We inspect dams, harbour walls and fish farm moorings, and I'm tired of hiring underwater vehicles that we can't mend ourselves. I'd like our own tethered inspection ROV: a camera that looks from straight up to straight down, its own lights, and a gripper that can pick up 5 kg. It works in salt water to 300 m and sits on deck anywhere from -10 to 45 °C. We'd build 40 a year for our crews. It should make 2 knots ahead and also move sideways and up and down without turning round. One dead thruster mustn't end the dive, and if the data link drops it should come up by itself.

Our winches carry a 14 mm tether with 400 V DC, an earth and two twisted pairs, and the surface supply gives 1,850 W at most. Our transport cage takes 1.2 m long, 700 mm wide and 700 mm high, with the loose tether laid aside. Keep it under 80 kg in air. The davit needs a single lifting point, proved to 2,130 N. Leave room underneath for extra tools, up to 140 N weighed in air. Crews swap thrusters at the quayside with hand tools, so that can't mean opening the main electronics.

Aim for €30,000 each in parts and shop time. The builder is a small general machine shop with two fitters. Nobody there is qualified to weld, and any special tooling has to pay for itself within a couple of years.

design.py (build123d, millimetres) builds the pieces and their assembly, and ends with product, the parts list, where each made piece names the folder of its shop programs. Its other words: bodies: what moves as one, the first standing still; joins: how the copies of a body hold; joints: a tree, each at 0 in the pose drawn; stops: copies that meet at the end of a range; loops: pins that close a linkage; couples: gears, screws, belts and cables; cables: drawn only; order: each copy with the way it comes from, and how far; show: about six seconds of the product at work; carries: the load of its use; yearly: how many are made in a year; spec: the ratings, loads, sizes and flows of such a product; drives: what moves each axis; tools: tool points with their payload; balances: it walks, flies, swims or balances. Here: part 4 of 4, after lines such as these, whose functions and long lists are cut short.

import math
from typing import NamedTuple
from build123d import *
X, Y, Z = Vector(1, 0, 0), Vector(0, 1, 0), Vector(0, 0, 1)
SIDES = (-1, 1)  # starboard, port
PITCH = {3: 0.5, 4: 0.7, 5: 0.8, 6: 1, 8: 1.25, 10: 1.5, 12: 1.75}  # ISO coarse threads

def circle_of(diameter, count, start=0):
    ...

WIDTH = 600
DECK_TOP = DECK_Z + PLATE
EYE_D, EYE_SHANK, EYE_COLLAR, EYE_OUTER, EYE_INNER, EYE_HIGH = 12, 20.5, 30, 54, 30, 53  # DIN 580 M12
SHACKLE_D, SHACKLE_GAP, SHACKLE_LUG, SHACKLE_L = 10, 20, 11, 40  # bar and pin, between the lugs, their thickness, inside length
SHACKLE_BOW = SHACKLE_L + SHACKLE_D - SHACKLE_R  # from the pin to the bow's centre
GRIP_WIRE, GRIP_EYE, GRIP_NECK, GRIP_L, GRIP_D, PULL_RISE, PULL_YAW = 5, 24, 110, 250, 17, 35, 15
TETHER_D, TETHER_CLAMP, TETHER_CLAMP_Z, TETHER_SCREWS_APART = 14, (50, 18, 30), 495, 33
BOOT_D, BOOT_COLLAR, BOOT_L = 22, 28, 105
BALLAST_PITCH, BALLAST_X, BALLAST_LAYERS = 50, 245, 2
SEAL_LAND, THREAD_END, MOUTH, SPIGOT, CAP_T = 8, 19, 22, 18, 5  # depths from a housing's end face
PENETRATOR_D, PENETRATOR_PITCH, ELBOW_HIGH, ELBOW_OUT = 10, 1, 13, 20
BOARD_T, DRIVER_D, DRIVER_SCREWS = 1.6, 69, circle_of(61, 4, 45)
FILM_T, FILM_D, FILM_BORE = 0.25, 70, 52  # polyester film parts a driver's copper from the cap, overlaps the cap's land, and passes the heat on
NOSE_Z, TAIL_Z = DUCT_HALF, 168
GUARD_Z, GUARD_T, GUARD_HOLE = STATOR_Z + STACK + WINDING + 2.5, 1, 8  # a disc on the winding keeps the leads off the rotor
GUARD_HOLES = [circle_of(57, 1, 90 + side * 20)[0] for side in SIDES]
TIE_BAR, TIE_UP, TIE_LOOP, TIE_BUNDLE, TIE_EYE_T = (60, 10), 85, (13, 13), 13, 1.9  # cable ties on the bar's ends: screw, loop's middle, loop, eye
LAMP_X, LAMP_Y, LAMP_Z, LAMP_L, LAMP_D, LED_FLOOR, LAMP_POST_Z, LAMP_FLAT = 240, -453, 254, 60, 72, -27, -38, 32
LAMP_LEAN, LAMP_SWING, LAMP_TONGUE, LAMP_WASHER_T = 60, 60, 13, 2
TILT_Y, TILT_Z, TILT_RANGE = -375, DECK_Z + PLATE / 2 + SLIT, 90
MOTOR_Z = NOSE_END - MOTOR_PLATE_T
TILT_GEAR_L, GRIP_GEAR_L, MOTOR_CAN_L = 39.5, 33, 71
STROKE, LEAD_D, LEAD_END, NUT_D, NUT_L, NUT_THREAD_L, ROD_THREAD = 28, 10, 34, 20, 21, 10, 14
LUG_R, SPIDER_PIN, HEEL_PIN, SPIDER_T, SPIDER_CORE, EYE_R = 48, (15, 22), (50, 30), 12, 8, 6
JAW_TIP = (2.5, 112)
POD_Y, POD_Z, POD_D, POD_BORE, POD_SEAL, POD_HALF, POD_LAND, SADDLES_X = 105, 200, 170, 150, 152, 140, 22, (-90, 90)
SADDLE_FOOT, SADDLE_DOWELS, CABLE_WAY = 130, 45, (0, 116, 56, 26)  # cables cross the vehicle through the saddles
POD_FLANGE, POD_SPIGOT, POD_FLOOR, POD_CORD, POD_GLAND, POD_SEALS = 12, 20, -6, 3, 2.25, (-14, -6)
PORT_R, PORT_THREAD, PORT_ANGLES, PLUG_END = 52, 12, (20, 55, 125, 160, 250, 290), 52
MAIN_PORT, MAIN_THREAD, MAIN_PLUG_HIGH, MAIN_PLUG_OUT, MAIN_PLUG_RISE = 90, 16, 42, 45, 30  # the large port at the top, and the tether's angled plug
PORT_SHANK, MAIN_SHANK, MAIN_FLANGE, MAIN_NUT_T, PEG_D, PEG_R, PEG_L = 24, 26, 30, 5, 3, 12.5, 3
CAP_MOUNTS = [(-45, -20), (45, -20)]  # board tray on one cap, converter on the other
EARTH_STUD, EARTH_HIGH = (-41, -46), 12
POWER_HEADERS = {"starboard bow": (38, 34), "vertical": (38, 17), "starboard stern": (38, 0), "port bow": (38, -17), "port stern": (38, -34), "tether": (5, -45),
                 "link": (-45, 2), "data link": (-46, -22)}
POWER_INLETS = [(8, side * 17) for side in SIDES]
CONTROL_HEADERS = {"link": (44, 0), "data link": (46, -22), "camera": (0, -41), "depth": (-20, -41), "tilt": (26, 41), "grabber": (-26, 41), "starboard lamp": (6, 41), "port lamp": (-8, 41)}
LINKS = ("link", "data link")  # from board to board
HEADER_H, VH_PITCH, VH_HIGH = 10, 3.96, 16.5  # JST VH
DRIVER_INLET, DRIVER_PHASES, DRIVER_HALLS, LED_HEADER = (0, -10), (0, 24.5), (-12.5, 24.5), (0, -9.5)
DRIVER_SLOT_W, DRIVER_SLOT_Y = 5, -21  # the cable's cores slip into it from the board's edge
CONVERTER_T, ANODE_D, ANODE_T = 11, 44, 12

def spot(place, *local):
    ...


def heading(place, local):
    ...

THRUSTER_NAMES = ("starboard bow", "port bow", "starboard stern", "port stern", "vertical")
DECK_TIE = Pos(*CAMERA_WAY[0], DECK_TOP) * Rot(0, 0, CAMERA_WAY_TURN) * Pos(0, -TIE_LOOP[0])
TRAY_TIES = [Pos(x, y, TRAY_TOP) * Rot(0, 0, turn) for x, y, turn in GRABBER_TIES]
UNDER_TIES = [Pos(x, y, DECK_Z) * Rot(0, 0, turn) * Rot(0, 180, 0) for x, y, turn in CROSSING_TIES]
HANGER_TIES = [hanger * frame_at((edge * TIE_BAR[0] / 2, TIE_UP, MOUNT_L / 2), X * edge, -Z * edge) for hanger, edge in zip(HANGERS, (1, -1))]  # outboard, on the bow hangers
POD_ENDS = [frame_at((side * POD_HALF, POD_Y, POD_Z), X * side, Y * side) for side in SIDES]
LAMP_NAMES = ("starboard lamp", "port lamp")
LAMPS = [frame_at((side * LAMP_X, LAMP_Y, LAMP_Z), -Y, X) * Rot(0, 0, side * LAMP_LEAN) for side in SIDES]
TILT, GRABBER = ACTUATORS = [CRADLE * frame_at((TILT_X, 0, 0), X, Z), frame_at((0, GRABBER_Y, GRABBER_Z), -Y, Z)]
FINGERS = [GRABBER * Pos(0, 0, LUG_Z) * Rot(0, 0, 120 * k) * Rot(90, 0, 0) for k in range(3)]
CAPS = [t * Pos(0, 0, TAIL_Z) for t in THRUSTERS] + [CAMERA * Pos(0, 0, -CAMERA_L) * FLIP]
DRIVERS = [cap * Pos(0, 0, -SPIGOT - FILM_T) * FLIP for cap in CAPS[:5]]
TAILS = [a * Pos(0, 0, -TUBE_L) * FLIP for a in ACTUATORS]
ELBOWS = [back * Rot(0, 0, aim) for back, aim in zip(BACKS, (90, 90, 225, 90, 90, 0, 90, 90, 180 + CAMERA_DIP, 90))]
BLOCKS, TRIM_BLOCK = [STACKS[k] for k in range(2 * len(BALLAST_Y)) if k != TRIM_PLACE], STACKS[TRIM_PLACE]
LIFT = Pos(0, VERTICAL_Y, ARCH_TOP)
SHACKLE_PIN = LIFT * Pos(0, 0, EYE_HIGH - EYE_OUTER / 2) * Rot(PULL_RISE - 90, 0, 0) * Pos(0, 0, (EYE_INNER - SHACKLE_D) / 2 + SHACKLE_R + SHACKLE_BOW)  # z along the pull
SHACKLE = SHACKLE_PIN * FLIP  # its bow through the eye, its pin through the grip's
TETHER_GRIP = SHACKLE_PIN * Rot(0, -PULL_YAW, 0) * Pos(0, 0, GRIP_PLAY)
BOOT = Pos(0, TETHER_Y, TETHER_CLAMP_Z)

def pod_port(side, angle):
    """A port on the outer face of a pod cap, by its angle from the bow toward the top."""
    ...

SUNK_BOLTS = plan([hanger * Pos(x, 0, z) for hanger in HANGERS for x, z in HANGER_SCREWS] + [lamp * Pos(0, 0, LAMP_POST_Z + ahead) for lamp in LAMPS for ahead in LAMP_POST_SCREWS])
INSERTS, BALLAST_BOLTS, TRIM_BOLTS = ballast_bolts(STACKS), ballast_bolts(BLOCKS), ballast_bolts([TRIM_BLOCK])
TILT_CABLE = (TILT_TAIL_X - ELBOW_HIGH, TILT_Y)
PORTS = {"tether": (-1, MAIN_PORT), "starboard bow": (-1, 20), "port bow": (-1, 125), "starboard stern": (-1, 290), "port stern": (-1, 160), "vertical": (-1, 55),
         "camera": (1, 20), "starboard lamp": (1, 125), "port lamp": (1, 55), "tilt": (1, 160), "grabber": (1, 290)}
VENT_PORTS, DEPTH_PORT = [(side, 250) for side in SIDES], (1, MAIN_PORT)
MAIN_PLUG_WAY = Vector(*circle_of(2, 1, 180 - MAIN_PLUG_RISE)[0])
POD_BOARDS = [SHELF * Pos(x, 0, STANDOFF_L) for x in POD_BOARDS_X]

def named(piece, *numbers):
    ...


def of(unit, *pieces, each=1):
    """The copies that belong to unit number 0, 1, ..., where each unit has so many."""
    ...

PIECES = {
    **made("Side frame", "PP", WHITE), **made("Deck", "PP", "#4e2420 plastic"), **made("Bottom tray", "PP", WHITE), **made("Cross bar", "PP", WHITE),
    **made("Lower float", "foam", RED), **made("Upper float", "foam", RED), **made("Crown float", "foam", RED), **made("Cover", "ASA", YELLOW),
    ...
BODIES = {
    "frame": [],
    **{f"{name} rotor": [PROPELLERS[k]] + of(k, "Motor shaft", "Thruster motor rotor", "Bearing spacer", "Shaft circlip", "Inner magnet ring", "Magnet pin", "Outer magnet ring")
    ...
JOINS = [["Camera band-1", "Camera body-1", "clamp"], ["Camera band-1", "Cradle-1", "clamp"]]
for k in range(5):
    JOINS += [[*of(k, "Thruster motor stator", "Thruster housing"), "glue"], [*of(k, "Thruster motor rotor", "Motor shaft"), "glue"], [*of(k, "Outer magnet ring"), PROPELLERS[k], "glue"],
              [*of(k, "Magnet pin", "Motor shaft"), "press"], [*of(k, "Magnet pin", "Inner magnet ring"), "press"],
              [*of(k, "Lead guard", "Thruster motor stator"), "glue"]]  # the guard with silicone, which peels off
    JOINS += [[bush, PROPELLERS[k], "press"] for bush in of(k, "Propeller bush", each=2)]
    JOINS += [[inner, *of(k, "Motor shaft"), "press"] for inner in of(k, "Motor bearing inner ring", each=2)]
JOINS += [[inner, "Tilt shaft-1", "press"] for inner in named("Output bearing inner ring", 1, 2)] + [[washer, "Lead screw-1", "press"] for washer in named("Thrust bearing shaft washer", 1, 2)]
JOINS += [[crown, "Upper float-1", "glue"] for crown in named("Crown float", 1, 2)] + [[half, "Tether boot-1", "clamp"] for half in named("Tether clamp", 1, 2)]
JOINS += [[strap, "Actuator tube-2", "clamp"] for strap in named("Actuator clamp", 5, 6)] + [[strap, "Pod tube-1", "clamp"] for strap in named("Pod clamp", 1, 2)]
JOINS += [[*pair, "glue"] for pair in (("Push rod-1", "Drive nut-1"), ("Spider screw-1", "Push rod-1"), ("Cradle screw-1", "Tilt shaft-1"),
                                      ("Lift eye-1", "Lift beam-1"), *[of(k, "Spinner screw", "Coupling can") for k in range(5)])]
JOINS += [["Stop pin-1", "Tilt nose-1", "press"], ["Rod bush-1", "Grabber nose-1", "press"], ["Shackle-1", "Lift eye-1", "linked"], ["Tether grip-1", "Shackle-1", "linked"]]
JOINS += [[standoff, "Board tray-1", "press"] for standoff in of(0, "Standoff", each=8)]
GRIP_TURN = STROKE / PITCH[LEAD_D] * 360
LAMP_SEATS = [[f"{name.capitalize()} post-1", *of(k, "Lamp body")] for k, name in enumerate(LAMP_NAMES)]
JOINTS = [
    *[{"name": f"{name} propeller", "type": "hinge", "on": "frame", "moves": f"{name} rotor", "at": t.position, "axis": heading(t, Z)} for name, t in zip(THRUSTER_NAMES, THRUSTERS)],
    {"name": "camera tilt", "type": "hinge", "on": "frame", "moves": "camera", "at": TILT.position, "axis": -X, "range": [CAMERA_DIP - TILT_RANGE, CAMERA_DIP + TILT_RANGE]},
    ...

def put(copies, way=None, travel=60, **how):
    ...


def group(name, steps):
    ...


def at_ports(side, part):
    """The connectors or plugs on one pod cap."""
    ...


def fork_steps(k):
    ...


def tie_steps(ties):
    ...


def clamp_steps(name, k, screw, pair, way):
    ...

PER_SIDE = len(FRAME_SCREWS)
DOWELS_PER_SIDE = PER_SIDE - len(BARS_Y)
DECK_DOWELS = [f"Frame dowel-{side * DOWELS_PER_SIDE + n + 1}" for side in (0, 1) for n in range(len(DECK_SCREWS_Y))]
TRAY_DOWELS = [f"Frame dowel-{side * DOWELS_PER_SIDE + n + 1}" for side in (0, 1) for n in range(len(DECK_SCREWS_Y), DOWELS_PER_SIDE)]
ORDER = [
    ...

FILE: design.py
    group("skid", [put("Bottom tray-1"), put(TRAY_DOWELS, Z, 25), put(["@Grabber stand 0"], Z), put(["@Grabber stand 1"], Z), put(named("Foot screw", 5, 6, 7, 8), -Z),
                   put(of(0, "Ballast insert", each=len(INSERTS)), Z, 20), *tie_steps(TRAY_TIES),
                   put("@grabber", Z), *clamp_steps("Actuator clamp", 4, "Stand screw", 0, Z), *clamp_steps("Actuator clamp", 5, "Stand screw", 1, Z),
                   *[put([f"Ballast block-{n * BALLAST_LAYERS + layer + 1}" for n in range(len(BLOCKS))], Z) for layer in range(BALLAST_LAYERS)],
                   put(of(0, "Ballast bolt", each=len(BALLAST_BOLTS)), Z, 60),
                   put(of(len(BLOCKS) * BALLAST_LAYERS, "Ballast block"), Z), put(of(0, "Trim bolt", each=len(TRIM_BOLTS)), Z, 40)]),
    *[group(f"bar {k}", [put(of(k, "Cross bar")), put(named("Frame dowel", 2 * DOWELS_PER_SIDE + k + 1, 2 * DOWELS_PER_SIDE + k + 3), Y * end, 25)]) for k, end in enumerate(SIDES)],
    put("Deck-1"), put(DECK_DOWELS, Z, 25),
    put(named("Actuator clamp", 2, 4), -Z), put(of(0, "Tilt bolt", each=4), -Z, 80), put("@tilt unit", Z, 100), put(named("Actuator clamp", 1, 3), Z), put(of(0, "Tilt nut", each=4), Z, 20),
    put("@vertical thruster", Z, 200), put("Tether bracket-1", Z), put(of(0, "Deck sleeve", each=8), -Z, 25), put(of(0, "Deck washer", each=8), -Z, 20),
    put(of(0, "Deck bolt", each=8), -Z, 45), put(of(0, "Deck nut", each=2), Z, 20),
    put("Lower float-1", -Z, 160), *[put(f"@Pod saddle {k}", -Z) for k in range(2)], put(of(0, "Foot screw", each=4), Z, 70),
    put("@hanger 0", -Z), put("@hanger 1", -Z), put(named("Thruster hanger", 3, 4), -Z), put("@lamp 0", -Z), put("@lamp 1", -Z),
    *[put(of(0, piece, each=len(SUNK_BOLTS)), Z, 40) for piece in ("Hanger sleeve", "Hanger washer", "Hanger screw")],
    *tie_steps([DECK_TIE] + UNDER_TIES), put("Upper float-1", Z, 200), put(of(0, "Crown float", each=2), Z), put(of(0, "Post washer", each=4), Z), put(of(0, "Float post", each=4), Z, 130), put(of(0, "Float sleeve", each=4), -Z),
    put(of(0, "Float washer", each=4), -Z, 20), put(of(0, "Float bolt", each=4), -Z, 100),
    put("@pod", -Z, 150), *[step for k in range(2) for step in clamp_steps("Pod clamp", k, "Clamp screw", k, -Z)],
    *[step for k in range(4) for step in [put(f"@thruster {k}", -Z, 150), *fork_steps(k)]],
    *[put(at_ports(side, "plug"), X * side, 20) for side in SIDES],
    put("Side frame-1", -X), put("@skid", -Z, 200), put("@bar 0", X, 40), put("@bar 1", X, 40), put(of(0, "Frame screw", each=PER_SIDE), -X, 70),
    put("Side frame-2", X), put(of(1, "Frame screw", each=PER_SIDE), X, 70),
    put("Cover-1", Z, 170), put(of(0, "Cover knob", each=4), Z, 30),
    group("tether clamp", [put("Tether boot-1"), put("Tether clamp-1", -Y, 20), put("Tether clamp-2", Y, 20)]),
    put("@tether clamp", Z, 50), put(of(0, "Tether screw", each=2), Y, 60), put(of(0, "Tether nut", each=2), -Y, 15),
    put("Shackle-1", turn={"at": spot(SHACKLE, 0, 0, SHACKLE_BOW), "axis": heading(SHACKLE_PIN, Y), "angle": 90}, path=[heading(SHACKLE_PIN, -Z) * 6.5, -X * (SHACKLE_BOW + 2 * SHACKLE_D)]),
    put("Tether grip-1", heading(TETHER_GRIP, Z), 40), put("Shackle pin-1", X, 50),
]


def cable(d, *stops, finish="black rubber"):
    """Stops are points on the frame, or (body, point, direction)."""
    return {"d": d, "finish": finish, "through": [list(s) if isinstance([*s][0], str) else ["frame", s] for s in stops]}


def end(place, *local, way=Z, body="frame"):
    return body, spot(place, *local), heading(place, way)


def run(d, elbow, port, *points, body="frame"):
    """From a unit's penetrator to its plug on the pod."""
    return cable(d, end(ELBOWS[elbow], ELBOW_OUT, 0, ELBOW_HIGH, way=X, body=body), *points, end(pod_port(*PORTS[port]), 0, 0, PLUG_END, way=-Z))


def across(toward, aft, tie, beside=0):
    """Through the cable ways of both saddles, and a tie between them."""
    first, second = [("frame", (toward * x, POD_Y + aft, POD_Z + CABLE_WAY[1] + 6), X * toward) for x in SADDLES_X]
    return [first, ("frame", tied(tie, beside)[1], X * toward), second]


def tied(tie, up=0, way=X):
    """Through a cable tie."""
    return end(tie, 0, TIE_LOOP[0] + up, TIE_LOOP[1], way=way)


def climb(start, edge):
    """From a low port under the tray and up past its edge."""
    inward = -math.copysign(1, start.X)
    return [(start.X + inward * 35, POD_Y + edge * 42, POD_Z - 42), (start.X + inward * 50, POD_Y + edge * 64, POD_Z), (start.X + inward * 60, POD_Y + edge * 48, POD_Z + 36)]


def pod_lead(d, start, header):
    """From the inner end of a port on the port cap, over the control board and down into a header."""
    top = spot(POD_BOARDS[0], *header, BOARD_T + HEADER_H)
    if start.Z < POD_Z:
        edge = math.copysign(1, top.Y - POD_Y)
        over = [*climb(start, edge)[:2], ("frame", (top.X, POD_Y + edge * 65, top.Z), Z), ("frame", (top.X, POD_Y + edge * 53, top.Z + 12), -Y * edge)]
    else:
        over = [top + Z * 26 + Vector(start.X - top.X, start.Y - top.Y).normalized() * 18]
    return cable(d, ("frame", start, -X), *over, ("frame", top, -Z))


def service_loop(d, start, header):
    """From the starboard cap in over the power board and back to a header: 150 mm more than it needs."""
    top = spot(POD_BOARDS[1], *header, BOARD_T + HEADER_H)
    lean = (POD_Y - top.Y) / 150
    loop = [("frame", top + Vector(x, lean * z, z), way) for x, z, way in ((35, 50, X), (72, 50, X), (87, 35, -Z), (72, 20, -X), (20, 20, -X))]
    return cable(d, ("frame", start, X), *climb(start, -1) * (start.Z < POD_Z), *loop[start.Z < POD_Z:], ("frame", top, -Z))


def supply_loop(inlet):
    """Two cores of 2.5 mm2 from the converter, with their slack under the tray."""
    top = spot(POD_BOARDS[1], *inlet, BOARD_T + HEADER_H)
    edge = math.copysign(1, top.Y - POD_Y)
    turn = [Vector(x, POD_Y + edge * y, POD_Z + z) for x, y, z in ((-40, 30, -28), (10, 48, -26), (25, 63, 0), (0, 55, 30), (-40, 36, 44))]
    return cable(5, ("frame", CONVERTER_FACE + Y * edge * 25, X), *turn, ("frame", top, -Z))


def tail_of(port):
    return spot(pod_port(*port), 0, 0, -MAIN_SHANK if port[1] == MAIN_PORT else -PORT_SHANK)

def thruster_leads(cap, board):
    """The cable's cores loop through the board's slot into one plug. The motor's leads lie half a turn round on the guard, so the cap comes out 50 mm to be unplugged."""
    winding, plug = TAIL_Z - SPIGOT - FILM_T - GUARD_Z, BOARD_T + VH_HIGH
    supply = [cable(1.8, end(cap, x, 0, CAP_T - 10, way=-Z), spot(board, x, -9, -6), end(board, x, DRIVER_SLOT_Y, 2), end(board, x, DRIVER_SLOT_Y, plug),
                    spot(board, x, (DRIVER_SLOT_Y + DRIVER_INLET[1]) / 2, plug + 5.5), end(board, x, DRIVER_INLET[1], plug, way=-Z)) for x in (-1, 1)]

    def motor_lead(hole, off, header, high):
        side, bend = math.copysign(1, hole[0]), winding - 5.5
        coil = [spot(board, side * x, y, bend) for x, y in circle_of(54 + 2 * off, 10, -42)[:3]]
        return cable(1.8, end(board, hole[0], -hole[1] - off, winding, way=-Z), *coil, spot(board, header[0] + side * 8, header[1] - 2, bend), end(board, *header, high, way=-Z))
    return [*supply, *[motor_lead(GUARD_HOLES[0], 2 * n, (DRIVER_PHASES[0] - n * VH_PITCH, DRIVER_PHASES[1]), plug) for n in (-1, 0, 1)],
            motor_lead(GUARD_HOLES[1], 0, DRIVER_HALLS, BOARD_T + 7)]


# Supply. The surface cabinet, with its stop button, contactor and insulation monitor, is left out; the button cuts the 400 V and with it every drive.
#   400 V DC, 4.6 A: tether, its connector, bus converter. Its earth core goes to a stud on each pod cap; serrated washers bond the tube, and its screws the tray.
#     The tether's two pairs end on an island of the power board, 7 mm from all other copper: RS485 leaves it by an isolated transceiver, and video enters by a transformer.
#   48 V, 32.5 A at most, of the converter's 41.5: two 30 A plugs to the power board; a 10 A fuse and a cable to each thruster's driver board, whose bridge feeds
#     the three phases and reads the Hall sensors. A driver gives its motor 10 A at up to 33 V, and so takes 7 A from the bus.
#     Each thruster has an RS485 line of its own, between transceivers that bear 70 V, so one that floods or is cut off leaves the other four running.
#   48 V, 2.5 A: 4 A fuse on the power board, its 3.3 V regulator, link cable, control board; a 0.75 A fuse and a dimming MOSFET for each lamp, whose board holds 270 mA.
#   24 V, 3.5 A: step-down on the control board; an H-bridge for each gear motor, whose encoder returns in the same cable.
#   12 V, 1 A: step-downs on the control board and on each driver board; gate drivers, and the 3.3 V regulators for controllers, gyro, compass and sensors.
#   12 V, 0.5 A for the camera, and 3.3 V for the encoders: short-proof regulators of their own. The camera's zoom and focus have their own RS485 line.
# There are no brakes or fans. The firmware, which is no part of this design, has to limit the currents, with 30 A from the bus for all five thrusters together,
# to keep the propellers still until the pilot arms them, and to stop and disarm them when RS485 is silent for 0.5 s and then, under water, open the jaws.
BIGHT = [(32, 194, 682), (112, 148, 712), (184, 62, 676), (196, -30, 606), (136, -78, 560), (50, -46, 556)]
TETHER_PATH = [(-166, 204, 304), (-90, 232, 332), (-22, 216, 388), end(BOOT, 0, 0, -25), end(BOOT, 0, 0, BOOT_L), *BIGHT,
               *[end(TETHER_GRIP, GRIP_D / 2, 0, z) for z in (GRIP_NECK - 10, GRIP_NECK + GRIP_L + 10)],
               (-178, 345, 786), (-306, 380, 806), (-430, 420, 808), (-580, 450, 738), (-700, 476, 660), (-954, 520, 428), (-1170, 560, 184)]
STROP_PATH = [(0, -30, 592), (-10, 120, 682), (-50, 235, 752), (-140, 322, 800), (-300, 380, 827), (-455, 420, 842), (-600, 450, 774), (-690, 474, 682)]
CONVERTER_FACE = spot(POD_ENDS[0], 0, CAP_MOUNTS[0][1], POD_FLOOR - CONVERTER_T)  # 400 V in the middle, 48 V either side
EARTHS = [spot(cap, *EARTH_STUD, POD_FLOOR - EARTH_HIGH) for cap in POD_ENDS]
TETHER_TAIL = ("frame", tail_of(PORTS["tether"]), X)
CABLES = [
    cable(TETHER_D, end(pod_port(*PORTS["tether"]), *(MAIN_PLUG_WAY * MAIN_PLUG_OUT + Z * MAIN_PLUG_HIGH), way=MAIN_PLUG_WAY), *TETHER_PATH, finish="yellow plastic"),
    cable(12, spot(LIFT, 0, 0, EYE_HIGH), *STROP_PATH, finish="yellow plastic"),  # a slack strop, lashed to the tether, backs the grip up; without its knots
    run(8, 0, "starboard bow", (-262, -112, 250), (-264, -30, 232), (-250, 40, 219)),
    run(8, 1, "port bow", (262, -112, 254), (246, -20, 266), (212, 50, 284), (160, 98, 318), *across(-1, 4, UNDER_TIES[1]), (-170, 114, 313), (-229, 123, 298), (-236, 131, 264)),
    run(8, 2, "starboard stern", (-287, 194, 119), (-261, 140, 109), (-260, 100, 126), (-243, 86, 145)),
    run(8, 3, "port stern", (258, 186, 254), (212, 158, 288), (150, 128, 318), *across(-1, 16, UNDER_TIES[2]), (-169, 129, 304), (-236, 143, 277), (-241, 152, 240)),
    run(8, 4, "vertical", (-10, 10, 434), (-55, 76, 424), (-125, 98, 392), (-170, 90, 348), (-215, 80, 310), (-236, 76, 282), (-230, 75, 255)),
    # the camera's cable lies in a loop in the notch that its whole tilt takes up, and the lamps' cables have the slack for their swing
    run(6, 5, "camera", (46, -308, 443), (34, -278, 424), (12, -282, 394), (16, -316, 382), (50, -322, 379), tied(DECK_TIE),
        *[(x, y, DECK_TOP + 4) for x, y in [(130, -241), (180, -183), (222, -134), (238, -90), (237, -40), (216, 13), (207, 28)]], (196, 50, 345), (215, 50, 290), (243, 54, 250), (234, 56, 222), body="camera"),
    run(6, 6, "starboard lamp", (-285, -358, 240), (-280, -322, 262), (-244, -292, 279), tied(HANGER_TIES[0], -3.1, -X), (-256, -190, 280), (-215, -80, 284), (-160, 30, 294), (-135, 76, 312),
        *across(1, -18, UNDER_TIES[0], -3.1), (173, 107, 303), (225, 122, 281), (227, 131, 257), body="starboard lamp"),
    run(6, 7, "port lamp", (285, -358, 240), (280, -322, 262), (244, -292, 279), tied(HANGER_TIES[1], -3.1), (270, -170, 278), (266, 0, 256), (242, 70, 243), body="port lamp"),
    run(6, 8, "tilt", (TILT_CABLE[0], TILT_Y + 2, 300), (-238, -342, 283), (-238, -295, 286), tied(HANGER_TIES[0], 3.1, -X), (-260, -190, 287), (-226, -80, 286), (-172, 30, 292), (-142, 86, 308),
        *across(1, -9, UNDER_TIES[0], 3.1), (170, 122, 295), (235, 146, 264), (236, 152, 231)),
    # the grabber's cable is long enough for its working place
    run(6, 9, "grabber", (52, -104, 104), (56, -158, 66), tied(TRAY_TIES[0]), (136, -203, 43), tied(TRAY_TIES[1]), (202, -120, 44), (205, -30, 44), tied(TRAY_TIES[2]),
        (214, 104, 62), (244, 112, 105), (240, 92, 142)),
    *[service_loop(4, tail_of(PORTS[name]), POWER_HEADERS[name]) for name in THRUSTER_NAMES], service_loop(3, TETHER_TAIL[1], POWER_HEADERS["tether"]),
    *[supply_loop(inlet) for inlet in POWER_INLETS],
    *[pod_lead(3, tail_of(PORTS.get(name, DEPTH_PORT)), header) for name, header in CONTROL_HEADERS.items() if name not in LINKS],
    cable(2.5, TETHER_TAIL, CONVERTER_FACE + Vector(6, 0, 58), CONVERTER_FACE + Vector(8, 0, 10), ("frame", CONVERTER_FACE, -X)),
    cable(2, TETHER_TAIL, EARTHS[0] + Vector(4, -24, 78), EARTHS[0] + Vector(7, -6, 40), EARTHS[0] + Vector(8, 0, 8), ("frame", EARTHS[0], -X), finish="green and yellow plastic"),
    cable(2, ("frame", EARTHS[0], X), (10, POD_Y + 30, 145), (35, POD_Y + 12, 140), (10, POD_Y - 2, 138), (-45, POD_Y - 2, 138), (-65, POD_Y - 18, 140), (-45, POD_Y - 33, 147),
          ("frame", EARTHS[1], X), finish="green and yellow plastic"),
    *[cable(2, end(POD_BOARDS[1], *POWER_HEADERS[name], BOARD_T + HEADER_H), end(POD_BOARDS[0], *CONTROL_HEADERS[name], BOARD_T + HEADER_H, way=-Z)) for name in LINKS],
    *[lead for cap, board in zip(CAPS, DRIVERS) for lead in thruster_leads(cap, board)],
    cable(3, ("camera", spot(CAPS[5], 0, 0, CAP_T - 10)), ("camera", spot(CAPS[5], 0, 0, -SPIGOT))),
    *[cable(1.2, end(lamp, 0, 0, 10 - LAMP_L, body=name), end(lamp, 0, 0, LED_FLOOR, body=name), end(lamp, 0, LED_HEADER[1] + 4, LED_FLOOR + BOARD_T + 2.5, way=-Y, body=name))
      for name, lamp in zip(LAMP_NAMES, LAMPS)],
    *[cable(3, spot(tail, 0, 0, CAP_T - 10), spot(a, 0, 0, MOTOR_Z - gear - MOTOR_CAN_L)) for a, tail, gear in zip(ACTUATORS, TAILS, (TILT_GEAR_L, GRIP_GEAR_L))],
]

THRUST_TURN = 1440
product = {
    "name": "Tethered subsea inspection ROV",
    "yearly": 40,
    "pieces": PIECES,
    "bodies": BODIES,
    "joins": JOINS,
    "joints": JOINTS,
    "loops": [{"between": [f"links {k + 1}", f"jaw {k + 1}"], "at": spot(f, *HEEL_PIN), "axis": heading(f, Z)} for k, f in enumerate(FINGERS)],
    "couples": [{"follows": "rod", "drive": "grip", "ratio": PITCH[LEAD_D] / 360, "between": ["Drive nut-1", "Lead screw-1"]}],
    "stops": [{"joint": "rod", "at": STROKE, "between": ["Drive nut-1", "Grabber nose-1"]},
              *[{"joint": f"{name} aim", "at": at, "between": seat} for name, seat in zip(LAMP_NAMES, LAMP_SEATS) for at in (0, LAMP_SWING)]],
    "drives": [  # peaks are what the drivers' current limits allow: 10 A in a thruster, 2 A in a gear motor
        *[{"joint": f"{name} propeller", "by": of(k, "Thruster motor stator", "Thruster motor rotor"), "rated": 1.25, "peak": 1.5, "speed": 10800} for k, name in enumerate(THRUSTER_NAMES)],
        {"joint": "camera tilt", "by": ["Tilt gear motor-1", "Tilt motor shaft-1"], "rated": 3, "peak": 5, "speed": 60},
        {"joint": "grip", "by": ["Grabber gear motor-1", "Grabber motor shaft-1"], "rated": 0.9, "peak": 1.8, "speed": 1000}],
    "tools": [{"on": "Jaw-1", "at": spot(FINGERS[0], *JAW_TIP), "payload_kg": 5}],
    "balances": True,  # it swims
    "cables": CABLES,
    "order": ORDER,
    "show": [
        {"light": True, "move": {"vertical propeller": THRUST_TURN / 2, "camera tilt": 60}, "seconds": 1.2},
        {"move": {**{f"{name} propeller": THRUST_TURN for name in THRUSTER_NAMES}, "camera tilt": -45, "grip": GRIP_TURN}, "seconds": 2.6},
        {"move": {**{f"{name} propeller": THRUST_TURN / 2 for name in THRUSTER_NAMES}, "camera tilt": 0, "grip": 0}, "seconds": 2.2}],
    "carries": [{"on": ["Bottom tray-1"], "newtons": 140}],  # tools carried in place of ballast, by their weight in air
    "spec": {"size": [1000, WIDTH, None], "grams": 62500, "depth_m": 300, "volts": 400, "watts": 1850, "ip": 68, "use": "outdoor, wet, salt water", "celsius": [-10, 45], "ambient": 35,
             "loads": [{"on": "Lift eye-1", "newtons": 2130, "way": Z}]},
}
